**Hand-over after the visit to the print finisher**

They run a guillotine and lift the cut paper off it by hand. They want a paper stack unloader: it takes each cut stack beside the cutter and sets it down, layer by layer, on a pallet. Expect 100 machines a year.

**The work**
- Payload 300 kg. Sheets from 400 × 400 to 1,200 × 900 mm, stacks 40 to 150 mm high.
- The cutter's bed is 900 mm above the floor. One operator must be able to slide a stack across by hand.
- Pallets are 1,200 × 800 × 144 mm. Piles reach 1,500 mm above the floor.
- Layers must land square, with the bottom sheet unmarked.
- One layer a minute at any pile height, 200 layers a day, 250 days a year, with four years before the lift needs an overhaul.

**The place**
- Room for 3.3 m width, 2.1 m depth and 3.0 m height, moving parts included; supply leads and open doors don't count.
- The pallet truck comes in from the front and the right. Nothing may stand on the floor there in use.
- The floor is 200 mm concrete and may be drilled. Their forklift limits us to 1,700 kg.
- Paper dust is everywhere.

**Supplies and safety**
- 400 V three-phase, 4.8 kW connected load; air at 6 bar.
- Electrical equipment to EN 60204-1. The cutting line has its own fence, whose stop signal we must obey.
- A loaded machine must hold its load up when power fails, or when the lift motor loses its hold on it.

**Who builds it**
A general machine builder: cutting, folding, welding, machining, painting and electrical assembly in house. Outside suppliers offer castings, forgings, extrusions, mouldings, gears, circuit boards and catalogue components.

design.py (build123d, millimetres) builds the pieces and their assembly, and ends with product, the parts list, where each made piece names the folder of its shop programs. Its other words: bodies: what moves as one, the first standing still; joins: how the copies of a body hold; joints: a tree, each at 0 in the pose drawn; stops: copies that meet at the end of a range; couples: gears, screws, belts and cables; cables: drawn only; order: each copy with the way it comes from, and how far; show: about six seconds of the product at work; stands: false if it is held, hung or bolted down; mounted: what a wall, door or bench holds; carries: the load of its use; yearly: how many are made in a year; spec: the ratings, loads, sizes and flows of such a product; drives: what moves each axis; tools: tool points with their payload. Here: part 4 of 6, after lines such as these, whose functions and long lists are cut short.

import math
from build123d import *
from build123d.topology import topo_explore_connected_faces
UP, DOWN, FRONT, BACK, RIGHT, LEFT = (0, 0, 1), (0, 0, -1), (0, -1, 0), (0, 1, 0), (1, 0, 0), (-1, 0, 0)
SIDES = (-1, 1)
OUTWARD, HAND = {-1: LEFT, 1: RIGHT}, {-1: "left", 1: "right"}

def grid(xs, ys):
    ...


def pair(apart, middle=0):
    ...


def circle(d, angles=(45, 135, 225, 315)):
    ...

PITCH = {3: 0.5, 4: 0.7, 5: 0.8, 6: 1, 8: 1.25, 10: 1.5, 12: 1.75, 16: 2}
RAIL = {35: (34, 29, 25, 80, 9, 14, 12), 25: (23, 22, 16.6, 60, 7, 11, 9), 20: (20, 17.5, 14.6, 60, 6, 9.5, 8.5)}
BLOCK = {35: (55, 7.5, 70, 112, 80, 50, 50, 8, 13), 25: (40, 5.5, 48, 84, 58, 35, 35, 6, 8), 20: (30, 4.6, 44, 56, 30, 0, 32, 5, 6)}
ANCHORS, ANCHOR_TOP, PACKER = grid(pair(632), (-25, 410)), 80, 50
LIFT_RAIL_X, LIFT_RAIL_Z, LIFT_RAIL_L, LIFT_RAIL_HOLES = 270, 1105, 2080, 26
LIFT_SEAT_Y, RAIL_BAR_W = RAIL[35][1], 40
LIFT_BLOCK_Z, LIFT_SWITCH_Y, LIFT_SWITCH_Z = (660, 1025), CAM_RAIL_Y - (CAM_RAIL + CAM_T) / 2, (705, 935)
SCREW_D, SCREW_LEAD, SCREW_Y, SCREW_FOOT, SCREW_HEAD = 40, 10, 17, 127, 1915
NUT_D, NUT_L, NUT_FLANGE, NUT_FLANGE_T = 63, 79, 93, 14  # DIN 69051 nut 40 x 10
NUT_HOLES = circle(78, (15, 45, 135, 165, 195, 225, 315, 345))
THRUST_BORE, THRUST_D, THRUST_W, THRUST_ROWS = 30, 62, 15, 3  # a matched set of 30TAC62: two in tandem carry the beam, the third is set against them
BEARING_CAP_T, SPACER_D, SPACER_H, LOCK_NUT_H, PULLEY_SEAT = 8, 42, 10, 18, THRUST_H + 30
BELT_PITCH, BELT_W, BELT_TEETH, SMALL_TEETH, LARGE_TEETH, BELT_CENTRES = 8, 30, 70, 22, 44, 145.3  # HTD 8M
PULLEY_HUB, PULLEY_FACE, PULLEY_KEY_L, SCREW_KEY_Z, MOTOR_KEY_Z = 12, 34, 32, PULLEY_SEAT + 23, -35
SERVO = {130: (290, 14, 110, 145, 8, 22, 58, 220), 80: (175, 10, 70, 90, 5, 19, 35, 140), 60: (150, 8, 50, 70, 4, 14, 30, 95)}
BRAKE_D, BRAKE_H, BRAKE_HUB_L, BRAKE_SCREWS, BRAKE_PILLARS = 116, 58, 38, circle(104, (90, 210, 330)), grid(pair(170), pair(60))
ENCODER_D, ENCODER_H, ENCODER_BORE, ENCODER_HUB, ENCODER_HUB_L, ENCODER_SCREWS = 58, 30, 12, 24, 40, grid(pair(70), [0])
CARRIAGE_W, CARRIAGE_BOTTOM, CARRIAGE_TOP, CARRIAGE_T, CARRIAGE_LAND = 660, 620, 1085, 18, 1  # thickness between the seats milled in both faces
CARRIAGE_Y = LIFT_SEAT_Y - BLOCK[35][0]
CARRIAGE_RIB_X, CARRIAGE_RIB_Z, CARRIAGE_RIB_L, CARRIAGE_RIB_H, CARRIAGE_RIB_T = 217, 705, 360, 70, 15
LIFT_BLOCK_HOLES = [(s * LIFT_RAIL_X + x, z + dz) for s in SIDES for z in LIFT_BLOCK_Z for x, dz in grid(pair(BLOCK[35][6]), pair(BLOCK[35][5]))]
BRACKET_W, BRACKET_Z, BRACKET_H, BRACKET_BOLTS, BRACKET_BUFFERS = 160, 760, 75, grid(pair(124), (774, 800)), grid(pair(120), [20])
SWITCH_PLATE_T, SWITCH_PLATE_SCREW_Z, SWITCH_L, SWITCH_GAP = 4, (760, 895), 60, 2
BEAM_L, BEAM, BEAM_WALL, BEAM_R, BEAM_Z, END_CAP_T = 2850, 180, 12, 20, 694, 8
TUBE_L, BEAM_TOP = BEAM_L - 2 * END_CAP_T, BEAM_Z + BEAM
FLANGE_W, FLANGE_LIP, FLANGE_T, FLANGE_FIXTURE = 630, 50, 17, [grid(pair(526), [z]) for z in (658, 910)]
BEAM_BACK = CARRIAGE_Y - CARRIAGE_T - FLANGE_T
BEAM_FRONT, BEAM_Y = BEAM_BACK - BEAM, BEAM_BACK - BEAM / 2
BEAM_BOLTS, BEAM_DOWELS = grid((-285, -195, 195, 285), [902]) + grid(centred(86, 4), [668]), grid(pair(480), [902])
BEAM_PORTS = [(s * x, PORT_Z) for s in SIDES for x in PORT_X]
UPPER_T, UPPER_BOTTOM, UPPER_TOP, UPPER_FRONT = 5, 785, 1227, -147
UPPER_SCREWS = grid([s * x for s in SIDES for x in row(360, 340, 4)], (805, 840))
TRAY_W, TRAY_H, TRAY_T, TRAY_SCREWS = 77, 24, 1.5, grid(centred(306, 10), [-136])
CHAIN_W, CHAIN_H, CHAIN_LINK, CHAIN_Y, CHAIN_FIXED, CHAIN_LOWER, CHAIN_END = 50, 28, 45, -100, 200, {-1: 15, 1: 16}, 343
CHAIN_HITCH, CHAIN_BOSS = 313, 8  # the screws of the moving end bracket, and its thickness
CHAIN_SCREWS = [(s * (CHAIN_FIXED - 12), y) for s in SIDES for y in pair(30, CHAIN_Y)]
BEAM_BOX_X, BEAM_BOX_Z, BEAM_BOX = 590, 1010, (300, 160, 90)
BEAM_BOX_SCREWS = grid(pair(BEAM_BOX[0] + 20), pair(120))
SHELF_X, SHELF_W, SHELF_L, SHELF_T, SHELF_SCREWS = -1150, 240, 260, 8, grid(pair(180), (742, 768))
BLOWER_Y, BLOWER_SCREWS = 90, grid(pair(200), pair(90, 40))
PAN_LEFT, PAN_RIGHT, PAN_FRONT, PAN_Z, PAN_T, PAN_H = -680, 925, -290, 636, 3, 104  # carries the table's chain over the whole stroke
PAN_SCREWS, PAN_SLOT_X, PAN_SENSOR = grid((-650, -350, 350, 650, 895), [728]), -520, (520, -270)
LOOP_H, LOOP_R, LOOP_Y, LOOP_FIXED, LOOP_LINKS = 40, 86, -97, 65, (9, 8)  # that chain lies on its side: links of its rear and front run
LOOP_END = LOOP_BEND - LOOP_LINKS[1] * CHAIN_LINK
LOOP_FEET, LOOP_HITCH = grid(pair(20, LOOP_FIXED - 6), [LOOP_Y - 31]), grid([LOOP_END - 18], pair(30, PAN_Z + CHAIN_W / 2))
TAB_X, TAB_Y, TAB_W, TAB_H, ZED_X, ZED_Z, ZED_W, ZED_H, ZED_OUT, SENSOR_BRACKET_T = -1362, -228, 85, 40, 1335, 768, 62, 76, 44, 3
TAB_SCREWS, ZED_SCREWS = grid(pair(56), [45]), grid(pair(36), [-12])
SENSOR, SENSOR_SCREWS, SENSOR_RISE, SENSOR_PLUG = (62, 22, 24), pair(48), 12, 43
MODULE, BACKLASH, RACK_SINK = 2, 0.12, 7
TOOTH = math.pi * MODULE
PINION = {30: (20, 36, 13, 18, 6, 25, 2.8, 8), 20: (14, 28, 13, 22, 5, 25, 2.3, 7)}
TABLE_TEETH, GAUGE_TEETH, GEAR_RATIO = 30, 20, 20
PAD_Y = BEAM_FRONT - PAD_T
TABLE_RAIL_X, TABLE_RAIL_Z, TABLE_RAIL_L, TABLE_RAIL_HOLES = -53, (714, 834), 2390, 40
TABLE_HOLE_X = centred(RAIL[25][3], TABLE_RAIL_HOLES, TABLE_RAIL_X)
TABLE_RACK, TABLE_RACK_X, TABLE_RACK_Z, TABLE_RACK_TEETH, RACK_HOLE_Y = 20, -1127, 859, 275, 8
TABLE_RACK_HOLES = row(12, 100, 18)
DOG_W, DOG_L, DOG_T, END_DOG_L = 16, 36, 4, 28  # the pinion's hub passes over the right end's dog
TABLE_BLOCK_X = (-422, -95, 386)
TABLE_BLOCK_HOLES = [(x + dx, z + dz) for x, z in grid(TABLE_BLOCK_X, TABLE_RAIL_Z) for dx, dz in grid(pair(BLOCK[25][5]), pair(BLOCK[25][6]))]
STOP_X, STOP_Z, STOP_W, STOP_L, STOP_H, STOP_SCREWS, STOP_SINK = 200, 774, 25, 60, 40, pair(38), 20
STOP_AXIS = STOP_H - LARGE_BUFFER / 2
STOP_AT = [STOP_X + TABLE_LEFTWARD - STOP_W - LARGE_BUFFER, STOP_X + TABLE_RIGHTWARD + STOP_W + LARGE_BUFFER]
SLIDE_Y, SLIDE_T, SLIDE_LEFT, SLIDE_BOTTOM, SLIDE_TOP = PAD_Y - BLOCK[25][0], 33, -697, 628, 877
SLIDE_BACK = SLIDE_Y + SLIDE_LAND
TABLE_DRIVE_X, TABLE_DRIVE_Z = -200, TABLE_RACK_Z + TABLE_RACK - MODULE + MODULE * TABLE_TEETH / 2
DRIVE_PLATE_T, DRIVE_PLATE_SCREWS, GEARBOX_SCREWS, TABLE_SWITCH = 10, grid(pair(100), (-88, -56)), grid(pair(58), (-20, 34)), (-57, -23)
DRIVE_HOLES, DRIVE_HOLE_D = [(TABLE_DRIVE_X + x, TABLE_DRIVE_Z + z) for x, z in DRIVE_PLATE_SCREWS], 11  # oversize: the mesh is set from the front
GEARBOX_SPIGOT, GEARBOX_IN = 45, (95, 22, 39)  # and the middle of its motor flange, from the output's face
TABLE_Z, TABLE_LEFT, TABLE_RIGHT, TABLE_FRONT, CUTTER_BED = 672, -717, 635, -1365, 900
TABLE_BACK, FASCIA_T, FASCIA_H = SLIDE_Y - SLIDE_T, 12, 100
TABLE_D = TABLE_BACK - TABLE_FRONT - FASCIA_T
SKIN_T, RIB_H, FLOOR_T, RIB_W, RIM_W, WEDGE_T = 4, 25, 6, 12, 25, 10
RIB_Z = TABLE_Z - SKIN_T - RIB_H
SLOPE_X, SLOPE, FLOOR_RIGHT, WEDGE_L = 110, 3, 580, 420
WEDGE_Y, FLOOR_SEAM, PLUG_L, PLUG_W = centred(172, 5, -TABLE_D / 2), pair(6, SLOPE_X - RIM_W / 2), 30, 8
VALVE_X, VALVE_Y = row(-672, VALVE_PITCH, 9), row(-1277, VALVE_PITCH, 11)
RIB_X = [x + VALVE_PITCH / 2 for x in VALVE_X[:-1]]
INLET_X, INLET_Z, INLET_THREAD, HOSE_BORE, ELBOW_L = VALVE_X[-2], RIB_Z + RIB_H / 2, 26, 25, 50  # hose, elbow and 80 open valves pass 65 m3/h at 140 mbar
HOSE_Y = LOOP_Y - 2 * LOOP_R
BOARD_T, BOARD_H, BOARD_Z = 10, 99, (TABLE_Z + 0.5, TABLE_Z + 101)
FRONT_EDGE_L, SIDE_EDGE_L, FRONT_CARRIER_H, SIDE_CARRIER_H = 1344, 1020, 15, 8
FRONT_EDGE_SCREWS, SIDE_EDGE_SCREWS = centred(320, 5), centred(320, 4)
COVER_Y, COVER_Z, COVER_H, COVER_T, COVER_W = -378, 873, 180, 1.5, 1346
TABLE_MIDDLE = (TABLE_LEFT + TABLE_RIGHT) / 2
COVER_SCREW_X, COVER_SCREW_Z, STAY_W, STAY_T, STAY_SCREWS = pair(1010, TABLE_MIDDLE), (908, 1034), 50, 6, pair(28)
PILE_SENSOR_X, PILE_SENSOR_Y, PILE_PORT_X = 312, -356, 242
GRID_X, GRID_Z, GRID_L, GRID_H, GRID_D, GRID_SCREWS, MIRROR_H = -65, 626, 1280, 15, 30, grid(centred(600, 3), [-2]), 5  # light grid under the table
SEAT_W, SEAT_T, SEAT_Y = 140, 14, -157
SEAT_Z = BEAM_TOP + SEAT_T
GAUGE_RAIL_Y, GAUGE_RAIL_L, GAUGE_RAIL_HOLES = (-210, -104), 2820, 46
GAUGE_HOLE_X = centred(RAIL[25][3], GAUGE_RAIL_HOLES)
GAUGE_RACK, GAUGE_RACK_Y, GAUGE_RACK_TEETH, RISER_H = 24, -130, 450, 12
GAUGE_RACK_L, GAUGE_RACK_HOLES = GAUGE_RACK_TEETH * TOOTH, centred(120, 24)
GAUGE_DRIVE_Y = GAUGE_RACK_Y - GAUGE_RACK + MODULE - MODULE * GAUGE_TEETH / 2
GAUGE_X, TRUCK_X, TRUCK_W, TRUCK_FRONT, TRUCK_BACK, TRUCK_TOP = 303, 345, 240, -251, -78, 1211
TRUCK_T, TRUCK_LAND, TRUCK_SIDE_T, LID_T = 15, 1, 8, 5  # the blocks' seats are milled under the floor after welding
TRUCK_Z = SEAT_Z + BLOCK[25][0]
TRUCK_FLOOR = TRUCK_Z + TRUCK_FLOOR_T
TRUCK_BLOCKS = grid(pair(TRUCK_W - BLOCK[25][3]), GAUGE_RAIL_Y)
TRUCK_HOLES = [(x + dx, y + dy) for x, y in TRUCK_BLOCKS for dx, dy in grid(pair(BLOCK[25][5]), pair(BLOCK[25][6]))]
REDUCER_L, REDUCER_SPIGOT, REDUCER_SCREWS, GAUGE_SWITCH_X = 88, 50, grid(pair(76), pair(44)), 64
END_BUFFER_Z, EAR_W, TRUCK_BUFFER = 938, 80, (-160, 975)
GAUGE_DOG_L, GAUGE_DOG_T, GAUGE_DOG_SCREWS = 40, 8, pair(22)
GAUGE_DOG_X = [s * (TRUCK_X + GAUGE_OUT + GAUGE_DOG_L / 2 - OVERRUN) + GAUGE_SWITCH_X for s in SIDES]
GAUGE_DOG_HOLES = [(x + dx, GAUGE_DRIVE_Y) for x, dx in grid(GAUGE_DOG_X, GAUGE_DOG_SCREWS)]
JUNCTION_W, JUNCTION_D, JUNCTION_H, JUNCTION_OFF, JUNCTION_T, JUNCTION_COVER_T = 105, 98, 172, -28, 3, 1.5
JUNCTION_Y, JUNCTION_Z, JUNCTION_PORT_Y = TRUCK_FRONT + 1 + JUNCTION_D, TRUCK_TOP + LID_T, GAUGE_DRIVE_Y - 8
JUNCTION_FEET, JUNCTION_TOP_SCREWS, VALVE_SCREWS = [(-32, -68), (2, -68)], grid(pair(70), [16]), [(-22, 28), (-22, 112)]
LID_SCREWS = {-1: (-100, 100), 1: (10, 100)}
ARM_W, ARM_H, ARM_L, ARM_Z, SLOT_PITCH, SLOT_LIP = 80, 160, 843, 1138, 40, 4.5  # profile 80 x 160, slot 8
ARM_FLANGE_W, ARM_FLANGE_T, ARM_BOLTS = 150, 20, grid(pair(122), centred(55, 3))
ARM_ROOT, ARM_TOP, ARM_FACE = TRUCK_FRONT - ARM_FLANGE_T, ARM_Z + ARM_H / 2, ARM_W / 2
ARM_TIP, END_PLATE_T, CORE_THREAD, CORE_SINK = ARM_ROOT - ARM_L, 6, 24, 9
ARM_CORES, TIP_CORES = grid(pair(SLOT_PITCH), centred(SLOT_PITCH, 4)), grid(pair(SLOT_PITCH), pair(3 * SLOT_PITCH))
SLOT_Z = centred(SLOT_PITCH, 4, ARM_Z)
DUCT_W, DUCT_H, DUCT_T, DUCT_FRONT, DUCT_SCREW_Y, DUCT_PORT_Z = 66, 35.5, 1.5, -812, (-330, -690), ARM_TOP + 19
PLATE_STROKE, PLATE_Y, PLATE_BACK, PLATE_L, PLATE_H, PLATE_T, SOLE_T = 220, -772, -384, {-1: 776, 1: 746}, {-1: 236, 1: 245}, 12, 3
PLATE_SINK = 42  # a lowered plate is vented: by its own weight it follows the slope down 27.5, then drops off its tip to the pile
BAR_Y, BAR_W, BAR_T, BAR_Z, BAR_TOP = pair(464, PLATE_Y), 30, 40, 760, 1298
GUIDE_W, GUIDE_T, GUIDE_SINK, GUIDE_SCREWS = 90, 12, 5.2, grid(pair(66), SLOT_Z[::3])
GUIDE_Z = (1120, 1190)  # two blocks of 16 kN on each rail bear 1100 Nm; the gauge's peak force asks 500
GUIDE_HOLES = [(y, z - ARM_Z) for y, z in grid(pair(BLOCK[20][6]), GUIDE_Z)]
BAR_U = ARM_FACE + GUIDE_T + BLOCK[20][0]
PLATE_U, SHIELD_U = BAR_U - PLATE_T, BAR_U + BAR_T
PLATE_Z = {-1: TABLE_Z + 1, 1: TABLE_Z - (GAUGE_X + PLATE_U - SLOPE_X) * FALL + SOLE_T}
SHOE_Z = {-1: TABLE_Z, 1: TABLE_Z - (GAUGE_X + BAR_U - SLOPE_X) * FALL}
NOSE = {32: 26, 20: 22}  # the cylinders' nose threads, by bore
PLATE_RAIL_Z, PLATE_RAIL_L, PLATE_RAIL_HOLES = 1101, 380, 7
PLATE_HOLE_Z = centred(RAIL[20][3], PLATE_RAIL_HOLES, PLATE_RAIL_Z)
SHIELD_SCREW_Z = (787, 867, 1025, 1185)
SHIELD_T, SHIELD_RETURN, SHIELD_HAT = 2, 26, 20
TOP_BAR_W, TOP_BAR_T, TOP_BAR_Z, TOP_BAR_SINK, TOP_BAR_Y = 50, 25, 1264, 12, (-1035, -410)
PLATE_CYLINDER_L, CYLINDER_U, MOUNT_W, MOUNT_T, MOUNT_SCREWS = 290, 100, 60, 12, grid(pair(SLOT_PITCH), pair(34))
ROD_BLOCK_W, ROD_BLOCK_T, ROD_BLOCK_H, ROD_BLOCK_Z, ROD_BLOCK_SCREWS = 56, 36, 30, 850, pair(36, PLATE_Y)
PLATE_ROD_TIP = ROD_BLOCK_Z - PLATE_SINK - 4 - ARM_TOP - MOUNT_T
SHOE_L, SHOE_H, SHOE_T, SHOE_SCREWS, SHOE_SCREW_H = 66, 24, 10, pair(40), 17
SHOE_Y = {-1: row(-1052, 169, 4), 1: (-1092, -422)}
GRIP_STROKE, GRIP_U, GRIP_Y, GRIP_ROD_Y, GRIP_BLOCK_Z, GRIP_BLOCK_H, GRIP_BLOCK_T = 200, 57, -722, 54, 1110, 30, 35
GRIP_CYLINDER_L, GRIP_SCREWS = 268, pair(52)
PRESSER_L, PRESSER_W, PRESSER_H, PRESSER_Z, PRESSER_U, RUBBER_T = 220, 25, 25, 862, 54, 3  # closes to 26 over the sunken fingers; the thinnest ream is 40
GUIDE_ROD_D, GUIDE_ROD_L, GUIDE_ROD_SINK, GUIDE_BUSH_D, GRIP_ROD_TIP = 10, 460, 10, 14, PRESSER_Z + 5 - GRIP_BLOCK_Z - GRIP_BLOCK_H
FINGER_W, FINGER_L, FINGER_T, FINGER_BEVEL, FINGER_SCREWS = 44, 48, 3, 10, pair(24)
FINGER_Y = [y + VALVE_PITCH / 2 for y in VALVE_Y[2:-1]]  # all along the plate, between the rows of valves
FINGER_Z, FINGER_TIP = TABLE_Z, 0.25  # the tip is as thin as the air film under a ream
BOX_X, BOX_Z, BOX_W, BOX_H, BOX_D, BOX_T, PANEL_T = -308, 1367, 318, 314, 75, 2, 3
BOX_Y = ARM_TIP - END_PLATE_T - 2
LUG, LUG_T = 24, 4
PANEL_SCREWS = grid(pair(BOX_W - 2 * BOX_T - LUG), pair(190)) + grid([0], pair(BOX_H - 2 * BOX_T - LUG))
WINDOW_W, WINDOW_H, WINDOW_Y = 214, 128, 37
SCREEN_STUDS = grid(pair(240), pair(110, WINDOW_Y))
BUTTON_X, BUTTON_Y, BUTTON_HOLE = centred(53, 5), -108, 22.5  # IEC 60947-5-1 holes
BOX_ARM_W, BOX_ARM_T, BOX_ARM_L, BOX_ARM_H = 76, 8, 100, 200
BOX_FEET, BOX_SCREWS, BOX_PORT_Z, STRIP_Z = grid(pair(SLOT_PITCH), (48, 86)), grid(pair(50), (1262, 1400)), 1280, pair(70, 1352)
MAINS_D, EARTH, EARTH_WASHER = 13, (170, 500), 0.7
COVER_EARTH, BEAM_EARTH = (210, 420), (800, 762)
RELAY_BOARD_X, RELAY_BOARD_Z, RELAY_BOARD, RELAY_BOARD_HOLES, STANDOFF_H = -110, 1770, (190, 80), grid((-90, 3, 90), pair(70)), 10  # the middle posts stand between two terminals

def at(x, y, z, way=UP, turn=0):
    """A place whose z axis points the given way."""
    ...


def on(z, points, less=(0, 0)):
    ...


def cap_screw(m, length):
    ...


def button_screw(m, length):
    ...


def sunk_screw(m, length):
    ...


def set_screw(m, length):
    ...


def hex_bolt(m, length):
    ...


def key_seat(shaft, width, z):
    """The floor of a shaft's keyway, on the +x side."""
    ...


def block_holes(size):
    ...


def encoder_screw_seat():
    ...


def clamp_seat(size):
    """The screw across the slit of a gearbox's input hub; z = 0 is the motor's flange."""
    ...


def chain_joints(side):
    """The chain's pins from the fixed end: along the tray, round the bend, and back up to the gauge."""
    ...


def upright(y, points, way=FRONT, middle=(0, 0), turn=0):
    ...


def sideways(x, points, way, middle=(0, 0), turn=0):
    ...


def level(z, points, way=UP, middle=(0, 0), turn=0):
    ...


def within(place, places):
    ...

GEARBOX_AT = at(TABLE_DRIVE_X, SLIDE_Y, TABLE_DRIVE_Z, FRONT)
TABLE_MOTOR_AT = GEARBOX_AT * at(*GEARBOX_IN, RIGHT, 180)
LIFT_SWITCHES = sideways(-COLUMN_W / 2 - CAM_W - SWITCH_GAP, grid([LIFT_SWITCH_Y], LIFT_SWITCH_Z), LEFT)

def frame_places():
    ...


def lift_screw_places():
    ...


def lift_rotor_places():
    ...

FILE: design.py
def beam_places():
    face, behind = CARRIAGE_Y - CARRIAGE_T, BEAM_BACK + UPPER_T
    nut, switch_x = at(0, SCREW_Y, BRACKET_Z), -CARRIAGE_W / 2 - SWITCH_PLATE_T
    rack_holes = [(TABLE_RACK_X + x, TABLE_RACK_Z + RACK_HOLE_Y) for x in TABLE_RACK_HOLES]
    rail_seat = RAIL[25][1] - RAIL[25][6]
    stops = upright(BEAM_FRONT, grid(STOP_AT, [STOP_Z]))
    sensors = [at(TAB_X, TAB_Y + SENSOR_BRACKET_T, BEAM_Z + SENSOR_RISE - TAB_H, BACK, 180), at(ZED_X, BEAM_FRONT - ZED_OUT + SENSOR_BRACKET_T, ZED_Z + SENSOR_RISE - ZED_H, BACK, 180)]
    return {
        "Lift block": upright(LIFT_SEAT_Y, grid(pair(2 * LIFT_RAIL_X), LIFT_BLOCK_Z), turn=90),
        "Carriage plate": [at(0, CARRIAGE_Y, BEAM_Z, FRONT)],
        "Carriage rib": upright(CARRIAGE_Y + CARRIAGE_LAND, grid(pair(2 * CARRIAGE_RIB_X), [CARRIAGE_RIB_Z]), BACK, turn=90),
        "Lift block screw": [at(x, face - CARRIAGE_LAND * (not BEAM_Z - FLANGE_LIP < z < BEAM_TOP), z, FRONT) for x, z in LIFT_BLOCK_HOLES],
        "Nut bracket": [nut],
        "Nut bracket bolt": upright(face, BRACKET_BOLTS),
        "Ball nut": [nut],
        "Safety nut": [nut * at(0, 0, -NUT_FLANGE_T, DOWN)],
        "Ball nut screw": within(nut, level(-NUT_FLANGE_T, NUT_HOLES, DOWN)),
        "Lift buffer": within(nut, on(BRACKET_H, BRACKET_BUFFERS)),
        "Large buffer": [at(x - s * STOP_W / 2, BEAM_FRONT - STOP_AXIS, STOP_Z, OUTWARD[-s]) for x, s in zip(STOP_AT, SIDES)],
        "Switch plate": [at(switch_x, 0, BEAM_Z, RIGHT)],
        "Switch plate screw": sideways(switch_x, grid([CARRIAGE_Y - CARRIAGE_T / 2], SWITCH_PLATE_SCREW_Z), LEFT),
        "Proximity switch": LIFT_SWITCHES,
        "Switch nut": [place * Pos(0, 0, place.position.X - switch_x) for place in LIFT_SWITCHES],
        "Beam flange": [at(0, face, BEAM_Z, FRONT)],
        "Beam bolt": upright(BEAM_BACK, BEAM_BOLTS),
        "Beam dowel": upright(BEAM_BACK + 32, BEAM_DOWELS),
        "Main beam": [at(0, BEAM_Y, BEAM_Z + BEAM / 2)],
        "Beam end cap": [at(x, BEAM_Y, BEAM_Z, RIGHT) for x in (-BEAM_L / 2, TUBE_L / 2)],
        "Small buffer": [at(s * TUBE_L / 2, GAUGE_RAIL_Y[1], END_BUFFER_Z, OUTWARD[-s]) for s in SIDES],
        "Large cable bush": upright(BEAM_BACK, BEAM_PORTS, BACK),
        "Lower rail pad": [at(TABLE_RAIL_X, BEAM_FRONT, TABLE_RAIL_Z[0], FRONT)],
        "Upper rail pad": [at(TABLE_RAIL_X, BEAM_FRONT, TABLE_RAIL_Z[1], FRONT)],
        "Table rail": upright(PAD_Y, grid([TABLE_RAIL_X], TABLE_RAIL_Z)),
        "Table rail screw": upright(PAD_Y - rail_seat, grid(TABLE_HOLE_X, TABLE_RAIL_Z)),
        "Table rack": [at(TABLE_RACK_X, PAD_Y, TABLE_RACK_Z, FRONT)],
        "Table rack screw": upright(PAD_Y - TABLE_RACK + RACK_SINK, rack_holes[2:-2]),
        "Switch dog": upright(PAD_Y - TABLE_RACK, rack_holes[:2]),
        "Table end dog": [at(TABLE_RACK_X, PAD_Y - TABLE_RACK, TABLE_RACK_Z, FRONT)],
        "Gauge dog": level(SEAT_Z, grid(GAUGE_DOG_X, [GAUGE_DRIVE_Y])),
        "Table dog screw": upright(PAD_Y - TABLE_RACK - DOG_T, rack_holes[:2] + rack_holes[-2:]),
        "Gauge dog screw": level(SEAT_Z + GAUGE_DOG_T, GAUGE_DOG_HOLES),
        "Left rail seat": [at(0, SEAT_Y, BEAM_TOP)],
        "Right rail seat": [at(0, SEAT_Y, BEAM_TOP)],
        "Gauge rail": level(SEAT_Z, grid([0], GAUGE_RAIL_Y)),
        "Gauge rail screw": level(SEAT_Z + rail_seat, grid(GAUGE_HOLE_X, GAUGE_RAIL_Y)),
        "Rack riser": [at(0, GAUGE_RACK_Y - GAUGE_RACK / 2, SEAT_Z)],
        "Gauge rack": [at(GAUGE_RACK_L / 2, GAUGE_RACK_Y, SEAT_Z + RISER_H, UP, 180)],
        "Gauge rack screw": level(SEAT_Z + RISER_H + GAUGE_RACK - RACK_SINK, grid(GAUGE_RACK_HOLES, [GAUGE_RACK_Y - RACK_HOLE_Y])),
        "Stop block": stops,
        "Stop block screw": [p for stop in stops for p in within(stop, on(STOP_H - STOP_SINK, grid([0], STOP_SCREWS)))],
        "Upper beam": [at(0, BEAM_BACK, UPPER_BOTTOM)],
        "Upper beam screw": upright(behind, UPPER_SCREWS, BACK),
        "Chain tray": [at(0, UPPER_FRONT, UPPER_TOP)],
        "Chain tray screw": level(UPPER_TOP + TRAY_T, TRAY_SCREWS),
        **{f"{HAND[s].title()} cable chain": [at(s * CHAIN_FIXED, CHAIN_Y, UPPER_TOP + TRAY_T, UP, 90 - 90 * s)] for s in SIDES},
        "Cable chain screw": level(UPPER_TOP + TRAY_T + 2.5, CHAIN_SCREWS),
        "Beam terminal box": [at(BEAM_BOX_X, behind, BEAM_BOX_Z, BACK)],
        "Terminal box screw": upright(behind + 3, BEAM_BOX_SCREWS, BACK, (BEAM_BOX_X, BEAM_BOX_Z)),
        "Earth lug": upright(BEAM_BACK, [BEAM_EARTH], BACK, turn=-90),
        "Earth washer": upright(BEAM_BACK + 1, [BEAM_EARTH], BACK),
        "Earth stud": upright(BEAM_BACK + 1 + EARTH_WASHER, [BEAM_EARTH], BACK),
        "Blower shelf": [at(SHELF_X, BEAM_BACK, BEAM_Z)],
        "Blower shelf screw": upright(BEAM_BACK + SHELF_T, SHELF_SCREWS, BACK, (SHELF_X, 0)),
        "Blower": [at(SHELF_X, BLOWER_Y, BEAM_Z + SHELF_T)],
        "Blower screw": level(BEAM_Z + SHELF_T + 6, BLOWER_SCREWS, middle=(SHELF_X, BLOWER_Y)),
        "Hose pan": [at(0, BEAM_BACK, PAN_Z)],
        "Hose pan screw": upright(BEAM_BACK + PAN_T, PAN_SCREWS, BACK),
        "Table cable chain": [at(LOOP_FIXED, LOOP_Y, PAN_Z + CHAIN_W / 2, FRONT)],
        "Chain foot screw": level(PAN_Z - PAN_T, LOOP_FEET, DOWN),
        "Pile sensor": [at(*PAN_SENSOR, PAN_Z - PAN_T, DOWN)],  # looks forward under the table, at the rear of pallet and pile
        "Pile sensor screw": level(PAN_Z, grid(SENSOR_SCREWS, [0]), middle=PAN_SENSOR),
        "Left sensor bracket": [at(TAB_X, TAB_Y, BEAM_Z)],
        "Right sensor bracket": [at(ZED_X, BEAM_FRONT, ZED_Z)],
        "Sensor bracket screw": level(BEAM_Z - SENSOR_BRACKET_T, TAB_SCREWS, DOWN, (TAB_X, TAB_Y))
        + upright(BEAM_FRONT - SENSOR_BRACKET_T, ZED_SCREWS, middle=(ZED_X, ZED_Z)),
        "Pallet sensor": sensors,
        "Sensor screw": [p for sensor in sensors for p in within(sensor, level(-SENSOR_BRACKET_T, grid(SENSOR_SCREWS, [0]), DOWN))],
    }

def table_places():
    front_edge = at(TABLE_MIDDLE, TABLE_FRONT + 8, TABLE_Z - FASCIA_H, DOWN)
    side_edge = at(TABLE_LEFT, TABLE_BACK - TABLE_D / 2, INLET_Z, LEFT)
    stop, sensor = at(STOP_X, SLIDE_BACK, STOP_Z, BACK), at(PILE_SENSOR_X, PILE_SENSOR_Y, COVER_Z, DOWN)
    light_grid = at(GRID_X, TABLE_FRONT + FASCIA_T, GRID_Z, BACK)
    return {
        "Table block": upright(PAD_Y, grid(TABLE_BLOCK_X, TABLE_RAIL_Z)),
        "Table slide": [at(0, SLIDE_Y, TABLE_Z, FRONT)],
        "Table block screw": upright(TABLE_BACK, TABLE_BLOCK_HOLES),
        "Lower back stop": [at(0, TABLE_BACK, BOARD_Z[0], FRONT)],
        "Upper back stop": [at(0, TABLE_BACK, BOARD_Z[1], FRONT)],
        "Table floor": [at(0, TABLE_BACK, RIB_Z - FLOOR_T)],
        "Slope floor": [at(0, TABLE_BACK, RIB_Z - FLOOR_T)],
        "Table rib": level(RIB_Z, grid(RIB_X, [TABLE_BACK])),
        "Outer table rim": [at(TABLE_LEFT, TABLE_BACK, RIB_Z)],
        "Inner table rim": [at(SLOPE_X - RIM_W, TABLE_BACK, RIB_Z)],
        "Table wedge": [at(SLOPE_X, TABLE_BACK + y + WEDGE_T / 2, RIB_Z, FRONT) for y in WEDGE_Y],
        "Table skin": [at(0, TABLE_BACK, TABLE_Z - SKIN_T)],
        "Fascia": [at(0, TABLE_FRONT + FASCIA_T, TABLE_Z, FRONT)],
        "Air ball valve": level(TABLE_Z, grid(VALVE_X, VALVE_Y)),
        "Hose elbow": [at(INLET_X, SLIDE_BACK, INLET_Z, BACK, 180)],
        "Table chain bracket": [at(LOOP_END, HOSE_Y, PAN_Z + CHAIN_W / 2, FRONT)],
        "Slide hitch screw": upright(HOSE_Y - LOOP_H / 2, LOOP_HITCH, BACK),
        "Light grid": [light_grid],
        "Light grid screw": within(light_grid, on(GRID_D, GRID_SCREWS)),
        "Light grid mirror": [at(GRID_X, TABLE_BACK, SLIDE_BOTTOM + MIRROR_H / 2, FRONT)],
        "Front edge carrier": [front_edge],
        "Front contact edge": [front_edge * Pos(0, 0, FRONT_CARRIER_H)],
        "Side edge carrier": [side_edge],
        "Side contact edge": [side_edge * Pos(0, 0, SIDE_CARRIER_H)],
        "Edge carrier screw": within(front_edge, on(2, grid(FRONT_EDGE_SCREWS, [0]))) + within(side_edge, on(2, grid(SIDE_EDGE_SCREWS, [0]))),
        "Stop block": [stop],
        "Stop block screw": within(stop, on(STOP_H - STOP_SINK, grid([0], STOP_SCREWS))),
        "Drive plate": [GEARBOX_AT * Pos(0, 0, -DRIVE_PLATE_T)],
        "Drive plate washer": upright(TABLE_BACK, DRIVE_HOLES),
        "Drive plate screw": upright(TABLE_BACK - 1.6, DRIVE_HOLES),
        "Table gearbox": [GEARBOX_AT],
        "Table gearbox screw": within(GEARBOX_AT, level(-DRIVE_PLATE_T, GEARBOX_SCREWS, DOWN)),
        "Table motor": [TABLE_MOTOR_AT],
        "Table motor screw": within(TABLE_MOTOR_AT, on(SERVO[80][1], circle(SERVO[80][3]))),
        "Proximity switch": upright(PAD_Y - TABLE_RACK - DOG_T - SWITCH_GAP, [TABLE_SWITCH], middle=(TABLE_DRIVE_X, TABLE_DRIVE_Z)),
        "Switch nut": within(GEARBOX_AT, on(0, [TABLE_SWITCH])),
        "Cover stay": level(SLIDE_TOP, grid(COVER_SCREW_X, [COVER_Y + COVER_T])),
        "Cover stay screw": level(SLIDE_TOP + STAY_T, [(x + dx, SLIDE_Y - SLIDE_T / 2) for x, dx in grid(COVER_SCREW_X, STAY_SCREWS)]),
        "Drive cover": [at(TABLE_MIDDLE, COVER_Y, COVER_Z, BACK)],
        "Drive cover screw": upright(COVER_Y, grid(COVER_SCREW_X, COVER_SCREW_Z)),
        "Small cable bush": [at(PILE_PORT_X, PILE_SENSOR_Y, COVER_Z, DOWN)],
        "Pile sensor": [sensor],
        "Sensor screw": within(sensor, level(-COVER_T, grid(SENSOR_SCREWS, [0]), DOWN)),
    }


def pinion_places(axis, teeth, face_at):
    """What turns with a gearbox's output; face_at is the gearbox's face, turned until the teeth lie in the rack's gaps."""
    bore, _, hub_l, face, key, _, _, gap = PINION[teeth]
    return {
        f"{axis} gearbox output": [face_at],
        f"{axis} pinion": [face_at * Pos(0, 0, -gap - hub_l - face)],
        f"{axis} pinion key": [face_at * key_seat(bore, key, -gap - (hub_l + face) / 2)],
        "Pinion set screw": [face_at * at(0, bore / 2 + 6, -gap - hub_l / 2, BACK)],
    }


def rolled(length, teeth):
    """The angle through which a pinion turns along this much rack."""
    return math.degrees(length / (MODULE * teeth / 2))


def reducer_at(side):
    return at(side * TRUCK_X, GAUGE_DRIVE_Y, TRUCK_FLOOR)


def cylinder_at(side):
    return at(side * (GAUGE_X + CYLINDER_U), PLATE_Y, ARM_TOP + MOUNT_T)


def gauge_places(side):
    truck, arm, out, hand = side * TRUCK_X, side * GAUGE_X, OUTWARD[side], HAND[side].title()
    face, motor = arm + side * ARM_FACE, reducer_at(side) * Pos(0, 0, REDUCER_L)
    junction = at(arm + JUNCTION_OFF, JUNCTION_Y, JUNCTION_Z)
    valves = junction * at(0, -JUNCTION_T, 0, FRONT)
    duct_screws = grid([arm + side * SLOT_PITCH / 2], DUCT_SCREW_Y)
    mount_screws = [(arm + x, PLATE_Y + y) for x, y in MOUNT_SCREWS]
    guide_screws = [(y + dy, z) for y in BAR_Y for dy, z in GUIDE_SCREWS]
    guides = sideways(face, grid(BAR_Y, [ARM_Z]), out)
    places = {
        "Gauge block": level(SEAT_Z, TRUCK_BLOCKS, middle=(truck, 0)),
        "Truck floor": [at(truck, GAUGE_DRIVE_Y, TRUCK_Z)],
        "Gauge block screw": level(TRUCK_FLOOR, TRUCK_HOLES, middle=(truck, 0)),
        "Truck front": [at(truck, TRUCK_FRONT + TRUCK_T, TRUCK_Z, FRONT) if side > 0 else at(truck, TRUCK_FRONT, TRUCK_Z, BACK)],
        "Truck side": [at(truck + x, TRUCK_FRONT + TRUCK_T, TRUCK_FLOOR, RIGHT) for x in (-TRUCK_W / 2, TRUCK_W / 2 - TRUCK_SIDE_T)],
        "Large buffer": [at(truck - side * TRUCK_W / 2, *TRUCK_BUFFER, OUTWARD[-side])],
        f"{hand} truck lid": [at(truck, TRUCK_FRONT, TRUCK_TOP)],
        "Truck lid screw": level(JUNCTION_Z, grid(LID_SCREWS[side], [TRUCK_T / 2]), middle=(truck, TRUCK_FRONT)),
        "Gauge gearbox": [reducer_at(side) * Rot(0, 0, 180)],
        "Gauge gearbox screw": within(reducer_at(side), on(10, REDUCER_SCREWS)),
        "Gauge motor": [motor * Rot(0, 0, 90 - 90 * side)],
        "Gauge motor screw": within(motor, on(SERVO[60][1], circle(SERVO[60][3]))),
        "Proximity switch": [at(truck + GAUGE_SWITCH_X, GAUGE_DRIVE_Y, SEAT_Z + GAUGE_DOG_T + SWITCH_GAP)],
        "Switch nut": [at(truck + GAUGE_SWITCH_X, GAUGE_DRIVE_Y, TRUCK_FLOOR)],
        "Junction base": [junction],
        "Junction base screw": within(junction, on(JUNCTION_T, JUNCTION_FEET)),
        f"{hand} chain bracket": [at(side * CHAIN_END, CHAIN_Y, UPPER_TOP + TRAY_T + chain_joints(side)[-1][1], UP, 90 - 90 * side)],
        "Chain hitch screw": level(JUNCTION_Z + JUNCTION_H - JUNCTION_COVER_T, grid([side * CHAIN_HITCH], pair(30, CHAIN_Y))),
        "Large cable bush": [at(arm, JUNCTION_PORT_Y, JUNCTION_Z + JUNCTION_T)],
        "Valve terminal": [valves],
        "Valve terminal screw": within(valves, on(6, VALVE_SCREWS)),
        "Junction cover": [junction * at(0, -JUNCTION_D, 0, BACK)],
        "Junction cover screw": within(junction, on(JUNCTION_H, JUNCTION_TOP_SCREWS)),
        "Arm flange": [at(arm, TRUCK_FRONT, ARM_Z, FRONT)],
        "Arm flange bolt": upright(ARM_ROOT, ARM_BOLTS, middle=(arm, ARM_Z)),
        "Gauge arm": [at(arm, ARM_ROOT, ARM_Z, FRONT)],
        "Arm core screw": upright(TRUCK_FRONT - CORE_SINK, ARM_CORES, BACK, (arm, ARM_Z)),
        "Arm end plate": [at(arm, ARM_TIP, ARM_Z, FRONT)],
        "End plate screw": upright(ARM_TIP - END_PLATE_T, TIP_CORES, middle=(arm, ARM_Z)),
        "Slot nut": level(ARM_TOP - SLOT_LIP, duct_screws + mount_screws, turn=90) + sideways(face - side * SLOT_LIP, guide_screws, out),
        f"{hand} arm duct": [at(arm, TRUCK_FRONT, ARM_TOP + DUCT_H, DOWN)],
        "Duct spacer": level(ARM_TOP, duct_screws),
        "Duct screw": level(ARM_TOP + DUCT_H, duct_screws),
        "Guide plate": guides,
        "Guide plate screw": sideways(face + side * GUIDE_T, guide_screws, out),
        "Plate block": sideways(arm + side * BAR_U, grid(BAR_Y, GUIDE_Z), OUTWARD[-side], turn=90),
        "Plate block screw": [p for guide in guides for p in within(guide, level(GUIDE_SINK, GUIDE_HOLES, DOWN))],
        "Cylinder mount": [at(arm, PLATE_Y, ARM_TOP, UP, 90 - 90 * side)],
        "Cylinder mount screw": level(ARM_TOP + MOUNT_T, mount_screws),
        "Plate cylinder": [cylinder_at(side)],
        "Cylinder nut": [cylinder_at(side) * at(0, 0, -MOUNT_T, DOWN, 30)],
    }
    if side > 0:
        return places
    grip_screws = [(GRIP_Y + y, SLOT_Z[1]) for y in GRIP_SCREWS]
    places["Slot nut"] += sideways(face + SLOT_LIP, grip_screws, LEFT) + level(ARM_TOP - SLOT_LIP, BOX_FEET, UP, (arm, BOX_Y), 90)
    panel = at(BOX_X, BOX_Y - BOX_D, BOX_Z, FRONT)
    buttons = within(panel, on(PANEL_T, grid(BUTTON_X, [BUTTON_Y])))
    return places | {
        "Gripper block": [GRIP_AT * Pos(0, 0, GRIP_BLOCK_Z)],
        "Gripper block screw": sideways(face - GRIP_BLOCK_T, grip_screws, LEFT),
        "Gripper cylinder": [GRIP_AT * Pos(0, 0, GRIP_BLOCK_Z + GRIP_BLOCK_H)],
        "Guide bush": [GRIP_AT * at(0, GRIP_ROD_Y, GRIP_BLOCK_Z + 10, DOWN), GRIP_AT * at(0, GRIP_ROD_Y, GRIP_BLOCK_Z + GRIP_BLOCK_H - 10)],
        "Control box bracket": [at(arm, BOX_Y, ARM_TOP)],
        "Box bracket screw": level(ARM_TOP + BOX_ARM_T, BOX_FEET, middle=(arm, BOX_Y)),
        "Control box": [at(BOX_X, BOX_Y, BOX_Z, FRONT)],
        "Control box screw": upright(BOX_Y - BOX_T, BOX_SCREWS, middle=(arm, 0)),
        "Small cable bush": [at(arm, DUCT_FRONT, DUCT_PORT_Z, FRONT), at(arm, BOX_Y - BOX_T, BOX_PORT_Z, FRONT)],
        "Terminal strip": [at(arm, BOX_Y - BOX_T, sum(STRIP_Z) / 2, FRONT)],
        "Terminal strip screw": upright(BOX_Y - BOX_T - 4, grid([arm], STRIP_Z)),
        "Panel lug": within(panel, on(-LUG_T, PANEL_SCREWS)),
        "Control panel": [panel],
        "Panel screw": within(panel, on(PANEL_T, PANEL_SCREWS)),
        "Touch panel": [panel * Pos(0, WINDOW_Y)],
        "Touch glass": [panel * Pos(0, WINDOW_Y)],
        "Clinch stud": within(panel, level(PANEL_T, SCREEN_STUDS, DOWN)),
        "Touch panel nut": within(panel, level(-4, SCREEN_STUDS, DOWN)),
        "Key switch": buttons[:1],
        "Key switch contacts": buttons[:1],
        "Push button": buttons[1:4],
        "Push button contacts": buttons[1:4],
        "White button cap": buttons[1:2],
        "Green button cap": buttons[2:3],
        "Blue button cap": buttons[3:4],
        "Emergency stop": buttons[4:],
        "Emergency stop head": buttons[4:],
        "Emergency stop contacts": buttons[4:],
    }


def plate_places(side):
    out, inward, hand = OUTWARD[side], OUTWARD[-side], HAND[side].title()
    paper, bar, shield = [side * (GAUGE_X + u) for u in (PLATE_U, BAR_U, SHIELD_U)]
    rail_holes, rod_x = grid(BAR_Y, PLATE_HOLE_Z), side * (GAUGE_X + CYLINDER_U)
    places = {
        "Gauge bar": sideways(bar, grid(BAR_Y, [BAR_Z]), out, turn=90),
        "Plate rail": sideways(bar, grid(BAR_Y, [PLATE_RAIL_Z]), inward, turn=90),
        "Plate rail screw": sideways(bar - side * (RAIL[20][1] - RAIL[20][6]), rail_holes, inward),
        "Rail hole cap": sideways(bar - side * (RAIL[20][1] - 2.5), rail_holes, inward),
        f"{hand} gauge plate": [at(bar, PLATE_Y, PLATE_Z[side], inward)],
        "Gauge plate screw": sideways(paper, grid(BAR_Y, SHIELD_SCREW_Z[:2]) + grid(ROD_BLOCK_SCREWS, [ROD_BLOCK_Z]), inward),
        "Sliding shoe": sideways(bar, grid(SHOE_Y[side], [SHOE_Z[side]]), out),
        "Shoe screw": sideways(paper, [(y + dy, SHOE_Z[side] + SHOE_SCREW_H) for y, dy in grid(SHOE_Y[side], SHOE_SCREWS)], inward),
        "Rod block": [at(rod_x, PLATE_Y, ROD_BLOCK_Z, UP, 90 - 90 * side)],
        "Plate cylinder rod": [cylinder_at(side) * Pos(0, 0, PLATE_SINK)],
        "Plate rod nut": [at(rod_x, PLATE_Y, ROD_BLOCK_Z + ROD_BLOCK_H / 2)],
        f"{hand} gauge shield": [at(shield, PLATE_Y, BAR_Z)],
        "Shield screw": sideways(shield + side * SHIELD_T, grid(BAR_Y, SHIELD_SCREW_Z), out),
    }
    if side > 0:
        return places | {"Gauge sole": [at((paper + bar) / 2, PLATE_BACK - PLATE_L[side] / 2, PLATE_Z[side], DOWN)]}
    return places | {
        "Top bar": [at(shield, PLATE_Y, TOP_BAR_Z, LEFT)],
        "Top bar screw": sideways(bar - TOP_BAR_SINK, grid(BAR_Y, [TOP_BAR_Z]), RIGHT),
        "Gripper finger": level(FINGER_Z, grid([bar], FINGER_Y)),
        "Finger screw": level(FINGER_Z, [(bar + PLATE_T / 2, y + dy) for y, dy in grid(FINGER_Y, FINGER_SCREWS)], DOWN),
    }


def presser_places():
    return {
        "Gripper cylinder rod": [GRIP_AT * Pos(0, 0, GRIP_BLOCK_Z + GRIP_BLOCK_H)],
        "Gripper rod nut": [GRIP_AT * Pos(0, 0, PRESSER_Z + PRESSER_H)],
        "Presser bar": [GRIP_AT * Pos(0, 0, PRESSER_Z)],
        "Presser pad": level(PRESSER_Z, [(-GAUGE_X - PRESSER_U, GRIP_Y)], DOWN),
        "Guide rod": [GRIP_AT * Pos(0, GRIP_ROD_Y, PRESSER_Z + PRESSER_H)],
        "Guide rod screw": [GRIP_AT * at(0, GRIP_ROD_Y, PRESSER_Z + GUIDE_ROD_SINK, DOWN)],
    }


GRIP_AT = at(-GAUGE_X - GRIP_U, GRIP_Y, 0)
LAYOUT = {
    "frame": frame_places(),
    "lift screw": lift_screw_places(),
    "lift rotor": lift_rotor_places(),
    "beam": beam_places(),
    "table": table_places(),
    "table pinion": pinion_places("Table", TABLE_TEETH, GEARBOX_AT * Rot(0, 0, rolled((TABLE_RACK_X - TABLE_DRIVE_X) % TOOTH, TABLE_TEETH) - 90)),
    "table rotor": {"Table motor rotor": [TABLE_MOTOR_AT], "Table gearbox input": [TABLE_MOTOR_AT], "Hub clamp screw": [TABLE_MOTOR_AT * clamp_seat(80)]},
}
for s in SIDES:
    rotor_at = reducer_at(s) * Pos(0, 0, REDUCER_L) * Rot(0, 0, 180)
    LAYOUT |= {
        f"{HAND[s]} gauge": gauge_places(s),
        f"{HAND[s]} pinion": pinion_places("Gauge", GAUGE_TEETH, reducer_at(s) * Rot(0, 0, 90 + rolled(s * TRUCK_X % TOOTH, GAUGE_TEETH))),
        f"{HAND[s]} rotor": {"Gauge motor rotor": [rotor_at], "Gauge gearbox input": [rotor_at], "Hub clamp screw": [rotor_at * clamp_seat(60)]},
        f"{HAND[s]} plate": plate_places(s),
    }
LAYOUT["presser"] = presser_places()

PLACES, COPIES = {}, {}
for body, sitting in LAYOUT.items():
    for piece, spots in sitting.items():
        first = len(PLACES.setdefault(piece, [])) + 1
        PLACES[piece] = PLACES[piece] + spots
        COPIES[body, piece] = [f"{piece}-{k}" for k in range(first, first + len(spots))]


# The pieces

STEEL, C45, ALUMINIUM, STAINLESS = "mild steel S235", "steel C45", "aluminium 6061-T6", "stainless steel 304"
GREY, WHITE, SLATE, YELLOW, BLACK = "#c9cacc paint", "#e4e4e6 paint", "#4d5563 paint", "#e09a12 paint", "#1d1d1f paint"
MADE = {
    (STEEL, GREY): ["Base plate", "Column web", "Left column side", "Right column side", "Column wall", "Column deck", "Column roof", "Rail bar", "Cabinet cover",
                    "Left sensor bracket", "Right sensor bracket", "Left gauge shield", "Right gauge shield", "Control box bracket"],
    (STEEL, WHITE): ["Hood", "Hood top", "Hood side", "Junction base", "Junction cover", "Control box", "Panel lug", "Control panel"],
    (STEEL, SLATE): ["Carriage plate", "Carriage rib", "Beam flange", "Main beam", "Beam end cap", "Lower rail pad", "Upper rail pad", "Left rail seat", "Right rail seat", "Upper beam",
                     "Hose pan", "Blower shelf", "Table slide", "Table floor", "Slope floor", "Table rib", "Outer table rim", "Inner table rim", "Table wedge", "Fascia", "Cover stay",
                     "Drive cover", "Truck floor", "Truck front", "Truck side", "Left truck lid", "Right truck lid", "Left arm duct", "Right arm duct", "Arm end plate"],
    ("structural steel S355", YELLOW): ["Left outrigger", "Right outrigger"],
    (STEEL, YELLOW): ["Stop post", "Stop post rib", "Stop post cap"],
    (STEEL, "zinc steel"): ["Foot pad", "Anchor packer", "Limit cam", "Head plate", "Motor pillar", "Motor plate", "Brake plate", "Switch plate", "Stop block", "Switch dog",
                            "Table end dog", "Gauge dog", "Drive plate"],
    (STEEL, "blackened steel"): ["Nut bracket"],
    (STEEL, BLACK): ["Rack riser"],
    (C45, "blackened steel"): ["Foot housing", "Bearing housing", "Bearing cap", "Bearing spacer", "Brake spacer", "Table pinion", "Gauge pinion"],
    (ALUMINIUM, "aluminium"): ["Name plate", "Cam rail", "Arm flange", "Guide plate", "Cylinder mount", "Gauge bar", "Rod block", "Gripper block", "Presser bar"],
    (ALUMINIUM, BLACK): ["Left gauge plate", "Right gauge plate"],
    (ALUMINIUM, SLATE): ["Top bar"],
    ("aluminium 6063-T6", "aluminium"): ["Gauge arm"],
    (STAINLESS, "stainless steel"): ["Table skin", "Chain tray", "Guide rod"],
    ("phosphor bronze", "bronze"): ["Gripper finger"],  # they slide on the stainless skin
    ("phenolic laminate", "#b99f84 plastic"): ["Lower back stop", "Upper back stop"],
    ("phenolic laminate", "black plastic"): ["Gauge sole"],
    ("acetal (POM)", "white plastic"): ["Sliding shoe"],
    ("rubber NBR", "black rubber"): ["Presser pad"],
    ("FR4", "green"): ["Brake relay board"],
}
FASTENERS = {  # those on drives, guides and the blower are set with thread-locker
    "ISO4762 M3x6": ["Board screw", "Encoder screw"],
    "ISO4762 M3x10": ["Valve terminal screw"],
    "ISO4762 M4x12": ["Terminal strip screw", "Hub clamp screw", "Stop station screw"],
    "ISO4762 M4x16": ["Gauge motor screw"],
    "ISO4762 M4x35": ["Light grid screw"],
    "ISO4762 M5x8": ["Terminal box screw"],
    "ISO4762 M5x12": ["Drive screw", "Plate block screw"],
    "ISO4762 M5x20": ["Table motor screw", "Gauge gearbox screw", "Plate rail screw"],
    "ISO4762 M5x25": ["Guide rod screw"],
    "ISO4762 M6x8": ["Earth stud"],
    "ISO4762 M6x10": ["Control box screw"],
    "ISO4762 M6x12": ["Air filter screw", "Dump valve screw", "Hose pan screw", "Sensor bracket screw"],
    "ISO4762 M6x16": ["Switch plate screw", "Cover stay screw"],
    "ISO4762 M6x18": ["Box bracket screw"],
    "ISO4762 M6x20": ["Gauge block screw"],
    "ISO4762 M6x22": ["Guide plate screw", "Cylinder mount screw"],
    "ISO4762 M6x25": ["Table rail screw", "Table rack screw", "Gauge rail screw"],
    "ISO4762 M6x30": ["Cam rail screw"],
    "ISO4762 M6x40": ["Gauge rack screw", "Top bar screw", "Table block screw"],
    "ISO4762 M6x45": ["Gripper block screw"],
    "ISO4762 M6x70": ["Brake screw"],
    "ISO4762 M8x14": ["Blower screw"],
    "ISO4762 M8x20": ["Upper beam screw", "Blower shelf screw", "Pulley end screw"],
    "ISO4762 M8x30": ["Stop post screw", "Lift rail screw", "Lift motor screw", "Lift block screw", "Ball nut screw", "Stop block screw", "Arm core screw"],
    "ISO4762 M8x35": ["Arm flange bolt"],
    "ISO4762 M8x45": ["Bearing cap screw", "Drive plate screw"],
    "ISO4762 M8x55": ["Foot housing screw"],
    "ISO4762 M10x140": ["Pillar bolt"],
    "ISO4762 M12x35": ["Beam bolt"],
    "ISO4762 M12x40": ["Nut bracket bolt"],
    "ISO4762 M12x45": ["Head plate bolt"],
    "ISO7380 M3x6": ["Junction cover screw"],
    "ISO7380 M4x8": ["Panel screw"],
    "ISO7380 M4x10": ["Sensor screw", "Edge carrier screw"],
    "ISO7380 M4x20": ["Fan screw"],
    "ISO7380 M4x25": ["Main switch screw"],
    "ISO7380 M5x8": ["DIN rail screw", "Chain tray screw", "Junction base screw", "Door leaf screw"],
    "ISO7380 M5x10": ["Cabinet screw", "Cable chain screw", "Chain hitch screw", "Chain foot screw", "Truck lid screw"],
    "ISO7380 M5x16": ["Pin leaf screw"],
    "ISO7380 M6x8": ["Drive cover screw"],
    "ISO7380 M6x12": ["Hood screw", "Shield screw"],
    "ISO7380 M6x35": ["Table dog screw"],
    "ISO7380 M6x45": ["Duct screw"],
    "ISO7380 M8x25": ["End plate screw"],
    "ISO10642 M3x10": ["Finger screw"],
    "ISO10642 M4x10": ["Pile sensor screw"],
    "ISO10642 M4x20": ["Shoe screw"],
    "ISO10642 M5x12": ["Slide hitch screw"],
    "ISO10642 M5x16": ["Gauge dog screw"],
    "ISO10642 M5x25": ["Cam screw"],
    "ISO10642 M6x20": ["Table gearbox screw"],
    "ISO10642 M6x25": ["Gauge plate screw"],
    "ISO4017 M8x25": ["Belt jack screw"],
    "ISO4017 M12x30": ["Outrigger bolt"],
    "ISO4026 M5x6": ["Pinion set screw", "Encoder set screw"],
    "ISO4026 M6x10": ["Pulley set screw"],
    "ISO4026 M16x60": ["Toe screw"],
    "ISO4026 M16x80": ["Levelling screw"],
}


def fastener(name):
    """The screw that the list gives for this job."""
    standard, size = next(code for code, names in FASTENERS.items() if name in names).split(" M")
    shape = {"ISO4762": cap_screw, "ISO7380": button_screw, "ISO10642": sunk_screw, "ISO4017": hex_bolt, "ISO4026": set_screw}[standard]
    return shape(*map(int, size.split("x")))


def threads(d, places, length, pitch=None, male=False):
    return [{"male": male, "d": d, "pitch": pitch or PITCH[d], "from": list(p.position), "to": list((p * Pos(0, 0, -length)).position)} for p in places]


def bought(name, finish, grams, material="steel", **more):
    return {"bought": name, "finish": finish, "material": material, "grams": grams, **more}


def guide(size, length, blocks, block_grams, rail_grams):
    name = f"profile rail and carriage {size}, rail {length} long with {blocks}"
    m, deep = BLOCK[size][7:]
    return bought(name, "steel", rail_grams), bought(name, "steel", block_grams, threads=threads(m, block_holes(size), deep))


BALL_SCREW = "ball screw and nut 40 x 10 with safety nut, 2050 long, ends machined, 38 kN"
HEAD_BEARING = "angular contact ball screw support bearing 30TAC62, 30 x 62 x 15, sealed, 29 kN"
LIFT_MOTOR = "AC servo motor 130 flange, 400 V 1.8 kW, 11.5 Nm 1500 rpm, 20 Nm brake 24 V, absolute encoder"
TABLE_MOTOR = "AC servo motor 80 flange, 230 V 0.75 kW, 2.4 Nm 3000 rpm, brake 24 V, absolute encoder"
GAUGE_MOTOR = "AC servo motor 60 flange, 230 V 0.4 kW, 1.3 Nm 3000 rpm, brake 24 V, absolute encoder"
TABLE_GEARBOX, GAUGE_GEARBOX = f"right-angle hypoid gearbox 80, {GEAR_RATIO}:1, 100 Nm", f"planetary reducer 60, {GEAR_RATIO}:1, 44 Nm"
PLATE_CYLINDER = f"air cylinder 32 x {PLATE_STROKE}, double acting, nose M26 x 1.5, long rod, with flow controls and two reed switches"
GRIP_CYLINDER = f"round air cylinder ISO 6432 20 x {GRIP_STROKE}, double acting, long rod, with flow controls and two reed switches"
SCREW_BRAKE = "spring-applied holding brake 25 Nm, 24 V 30 W, bore 25 with keyway, 116 x 58, with flange"
SCREW_ENCODER = "incremental hollow shaft encoder 58, bore 12, 24 V 1 W, with spring tether"
LIGHT_GRID = f"safety light grid {GRID_L} long, beams at 20, 24 V 5 W, active stick and mirror strip"
CHAIN_LINKS = {s: len(chain_joints(s)) - 1 for s in SIDES}
GAUGE_CHAIN = {s: f"cable drag chain, inside 23 x 44, radius 48, {CHAIN_LINKS[s]} links with end brackets" for s in SIDES}
TABLE_CHAIN = f"cable drag chain, inside 35 x 44, radius {LOOP_R}, 23 links with end brackets"
STOP_STATION, DOOR_HINGE = "emergency stop station 68 x 68, latching red mushroom 40, 2 NC", "lift-off corner hinge 60 for cabinet doors, pin 6, screwed"
AIR_FILTER = "compressed air filter regulator G1/2 with gauge and bracket, 10 bar"
FRONT_EDGE, SIDE_EDGE = [f"safety contact edge {length} long, 8k2, in aluminium carrier" for length in (FRONT_EDGE_L, SIDE_EDGE_L)]
MAIN_SWITCH, TOUCH_PANEL = "rotary main switch 4 pole 400 V 25 A, lockable", "touch panel 9 inch 24 V 10 W, rear mounting"
KEY_SWITCH, PUSH_BUTTON = "panel key switch 22 mm, 2 positions, 1 NO", "industrial push button 22 mm, flush, 1 NO"
EMERGENCY_STOP = "latching mushroom emergency stop switch for a 22 mm hole, red head 40 on a yellow collar 60, 2 NC"
LIGHT_SENSOR, SENSOR_THREADS = "diffuse photoelectric sensor 24 V 1 W, PNP", threads(4, level(0, grid(SENSOR_SCREWS, [0]), DOWN), 10)
BOUGHT = {
    **{name: {"bought": code, "finish": "blackened steel" if name.endswith(("rail screw", "rack screw", "set screw", "Levelling screw", "Gauge plate screw", "Shoe screw")) else "zinc steel"}
       for code, names in FASTENERS.items() for name in names},
    "Levelling washer": {"bought": "ISO7089 M16", "finish": "blackened steel"},
    "Levelling nut": {"bought": "ISO4032 M16", "finish": "blackened steel"},
    "Toe nut": {"bought": "ISO4035 M16"},
    "Floor anchor": bought("bonded floor anchor rod M16 x 205, 125 deep in the concrete", "zinc steel", 110, threads=threads(16, [Pos(0, 0, ANCHOR_TOP)], ANCHOR_TOP, male=True)),
    "Anchor washer": {"bought": "ISO7089 M16"},
    "Anchor nut": {"bought": "ISO4032 M16"},
    "Belt jack nut": {"bought": "ISO4032 M8"},
    "Drive plate washer": {"bought": "ISO7089 M8"},
    "Cabinet filter nut": {"bought": "ISO4032 M4"},
    "Pulley end washer": bought("shaft end washer 9 x 32 x 4", "blackened steel", 23),
    "Pillar washer": {"bought": "ISO7089 M10"},
    "Switch nut": {"bought": "ISO4035 M12x1"},
    "Plate rod nut": {"bought": "ISO4035 M10x1.25"},
    "Gripper rod nut": {"bought": "ISO4035 M8"},
    "Touch panel nut": {"bought": "ISO4032 M4"},
    "Clinch stud": {"bought": "STUD M4x12"},
    "Cover earth stud": {"bought": "STUD M6x12"},
    "Earth nut": {"bought": "ISO4032 M6"},
    "Beam dowel": {"bought": "ISO2338 10x32"},
    "Foot bearing outer ring": {"bought": "BEARING 6205"},
    "Foot bearing inner ring": {"bought": "BEARING 6205"},
    "Head bearing outer ring": bought(HEAD_BEARING, "steel", 130),
    "Head bearing inner ring": bought(HEAD_BEARING, "steel", 95),
    "Circlip": bought("shaft circlip DIN 471 25 x 1.2, groove 23.9 x 1.3", "blackened steel", 2, "spring steel", flexible=True),
    "Slot nut": bought("T-slot nut for profile, slot 8, M6", "zinc steel", 14, threads=threads(6, [Pos(0, 0, 1.2)], 7.6)),
    "Duct spacer": bought("aluminium round spacer M6 x 34, plain, outside 12", "aluminium", 8, "aluminium"),
    "Board standoff": bought("male-female hexagon standoff M3 x 10 + 6, 5.5 across flats, brass", "brass", 2, "brass",
                             threads=threads(3, [Pos(0, 0, -0.75)], 5.25, male=True) + threads(3, [Pos(0, 0, STANDOFF_H)], 6)),
    "Large buffer": bought("rubber buffer 30 x 30 M8, one stud 11 mm", "black rubber", 40, "rubber", threads=threads(8, [Pos()], 11, male=True)),
    "Lift buffer": bought("polyurethane rubber buffer 40 x 30 M8, 95 Shore A, steel-faced, one stud 11 mm, 2 kN/mm", "black rubber", 80, "rubber", threads=threads(8, [Pos()], 11, male=True)),
    "Small buffer": bought("rubber buffer 20 x 20 M6, one stud 8 mm", "black rubber", 14, "rubber", threads=threads(6, [Pos()], 8, male=True)),
    "Guide bush": bought("sintered bronze bush 10 x 14 x 10", "bronze", 5, "sintered bronze"),
    "Large pulley key": bought("parallel key DIN6885 A 8 x 7 x 32, steel C45", "steel", 13),
    "Brake key": bought("parallel key DIN6885 A 8 x 7 x 32, steel C45", "steel", 13),
    "Small pulley key": bought("parallel key DIN6885 A 6 x 6 x 32, steel C45", "steel", 9),
    "Table pinion key": bought("parallel key DIN6885 A 6 x 6 x 25, steel C45", "steel", 7),
    "Gauge pinion key": bought("parallel key DIN6885 A 5 x 5 x 25, steel C45", "steel", 5),
    **dict(zip(("Lift rail", "Lift block"), guide(35, LIFT_RAIL_L, "two blocks", 1450, 13100))),
    **dict(zip(("Table rail", "Table block"), guide(25, TABLE_RAIL_L, "three blocks", 510, 7540))),
    **dict(zip(("Gauge rail", "Gauge block"), guide(25, GAUGE_RAIL_L, "four blocks", 510, 9050))),
    **dict(zip(("Plate rail", "Plate block"), guide(20, PLATE_RAIL_L, "two short blocks", 190, 840))),
    "Rail hole cap": bought("cap for the holes of profile rail 20, 9.5 x 2.5", "#2a6fc0 plastic", 0.2, "PA6"),
    "Table rack": bought("gear rack module 2, 20 x 20 x 1728, drilled, teeth hardened", "blackened steel", 4750),
    "Gauge rack": bought("gear rack module 2, 24 x 24 x 2827, drilled, teeth hardened", "blackened steel", 11400),
    "Ball screw": bought(BALL_SCREW, "steel", 18200, threads=threads(THRUST_BORE, [Pos(0, 0, PULLEY_SEAT)], 24, 1.5, True)),
    "Ball nut": bought(BALL_SCREW, "steel", 1470),
    "Safety nut": bought(BALL_SCREW, "bronze", 390, "bronze"),
    "Bearing lock nut": bought("precision lock nut M30 x 1.5, self-locking", "blackened steel", 150, threads=threads(THRUST_BORE, [Pos(0, 0, LOCK_NUT_H)], LOCK_NUT_H, 1.5)),
    "Large pulley": bought("timing pulley HTD 8M, 44 teeth, 30 wide, bore 25 with keyway", "steel", 2400, threads=threads(6, [at(0, 23.5, PULLEY_HUB / 2, BACK)], 11)),
    "Small pulley": bought("timing pulley HTD 8M, 22 teeth, 30 wide, flanged, bore 22 with keyway", "steel", 600, threads=threads(6, [at(0, 22, PULLEY_HUB / 2, BACK)], 11)),
    "Lift belt": bought(f"timing belt HTD {BELT_TEETH * BELT_PITCH}-8M-30", "black rubber", 95, "rubber", flexible=True),
    "Lift motor": bought(LIFT_MOTOR, BLACK, 10500),
    "Lift motor rotor": bought(LIFT_MOTOR, "steel", 4500, threads=threads(8, [at(0, 0, -SERVO[130][6], DOWN)], 19)),
    "Screw brake": bought(SCREW_BRAKE, "zinc steel", 3200, threads=threads(3, on(BRAKE_H, ENCODER_SCREWS), 8)),
    "Screw brake rotor": bought(SCREW_BRAKE, "steel", 340),
    "Screw encoder": bought(SCREW_ENCODER, "aluminium", 140, "aluminium"),
    "Screw encoder hub": bought(SCREW_ENCODER, "steel", 100, threads=threads(5, [encoder_screw_seat()], 6)),
    "Table motor": bought(TABLE_MOTOR, BLACK, 2800),
    "Table motor rotor": bought(TABLE_MOTOR, "steel", 900),
    "Gauge motor": bought(GAUGE_MOTOR, BLACK, 1350),
    "Gauge motor rotor": bought(GAUGE_MOTOR, "steel", 500),
    "Table gearbox": bought(TABLE_GEARBOX, "aluminium", 3300, threads=threads(6, level(0, GEARBOX_SCREWS, DOWN), 12)
                            + threads(5, within(at(*GEARBOX_IN, RIGHT), on(0, circle(SERVO[80][3]))), 12)),
    "Table gearbox output": bought(TABLE_GEARBOX, "steel", 440),
    "Table gearbox input": bought(TABLE_GEARBOX, "steel", 230, threads=threads(4, [clamp_seat(80) * Pos(0, 0, -4.6)], 10)),
    "Gauge gearbox": bought(GAUGE_GEARBOX, "aluminium", 950, threads=threads(4, on(REDUCER_L, circle(SERVO[60][3])), 10)),
    "Gauge gearbox output": bought(GAUGE_GEARBOX, "steel", 400),
    "Gauge gearbox input": bought(GAUGE_GEARBOX, "steel", 130, threads=threads(4, [clamp_seat(60) * Pos(0, 0, -4.6)], 10)),
    "Plate cylinder": bought(PLATE_CYLINDER, "aluminium", 480, "aluminium", threads=threads(NOSE[32], [Pos()], 22, 1.5, True)),
    "Plate cylinder rod": bought(PLATE_CYLINDER, "chrome", 440, threads=threads(10, [Pos(0, 0, PLATE_ROD_TIP + 26)], 26, 1.25, True)),
    "Cylinder nut": bought("cylinder nose nut M26 x 1.5", "zinc steel", 22, threads=threads(NOSE[32], [Pos(0, 0, 8)], 8, 1.5)),
    "Gripper cylinder": bought(GRIP_CYLINDER, "aluminium", 240, "aluminium", threads=threads(NOSE[20], [Pos()], 22, 1.5, True)),

    "Gripper cylinder rod": bought(GRIP_CYLINDER, "chrome", 210, threads=threads(8, [Pos(0, 0, GRIP_ROD_TIP + 26)], 26, male=True)),
    "Valve terminal": bought("valve terminal with two 5/2 solenoid valves, a regulator on each outlet, pilot checks and sensor inputs, 24 V 4 W", "aluminium", 380, "aluminium"),
    "Air filter head": bought(AIR_FILTER, "aluminium", 900, "aluminium", threads=threads(68, [Pos()], 10, 2, True) + threads(20, [Pos(0, 0, 80)], 12, 1.5, True)),
    "Air filter bowl": bought(AIR_FILTER, "#9a5a50 plastic", 250, "PC", threads=threads(68, [Pos()], 12, 2)),
    "Air regulator knob": bought(AIR_FILTER, "black plastic", 30, "ABS", threads=threads(20, [Pos(0, 0, 82)], 14, 1.5)),
    "Air dump valve": bought("soft-start and dump solenoid valve 3/2 G1/2, 24 V 3 W, with lockable shut-off and pressure switch", "dark grey plastic", 520, "aluminium"),
    "Air ball valve": bought("ball air valve for air tables, 12 x 16, knurled, press-in", "#2c2c2e plastic", 7),
    "Hose elbow": bought(f"swivel elbow M{INLET_THREAD} x 1.5 for {HOSE_BORE} mm hose", "nickel", 230, "brass", threads=threads(INLET_THREAD, [Pos()], 14, 1.5, True)),
    "Blower": bought("side channel blower 400 V 1.1 kW, 140 m3/h, with intake filter and relief at 250 mbar", "aluminium", 18000, "aluminium"),
    "Front edge carrier": bought(FRONT_EDGE, "aluminium", 280, "aluminium"),
    "Front contact edge": bought(FRONT_EDGE, "black rubber", 560, "rubber EPDM"),
    "Side edge carrier": bought(SIDE_EDGE, BLACK, 160, "aluminium"),
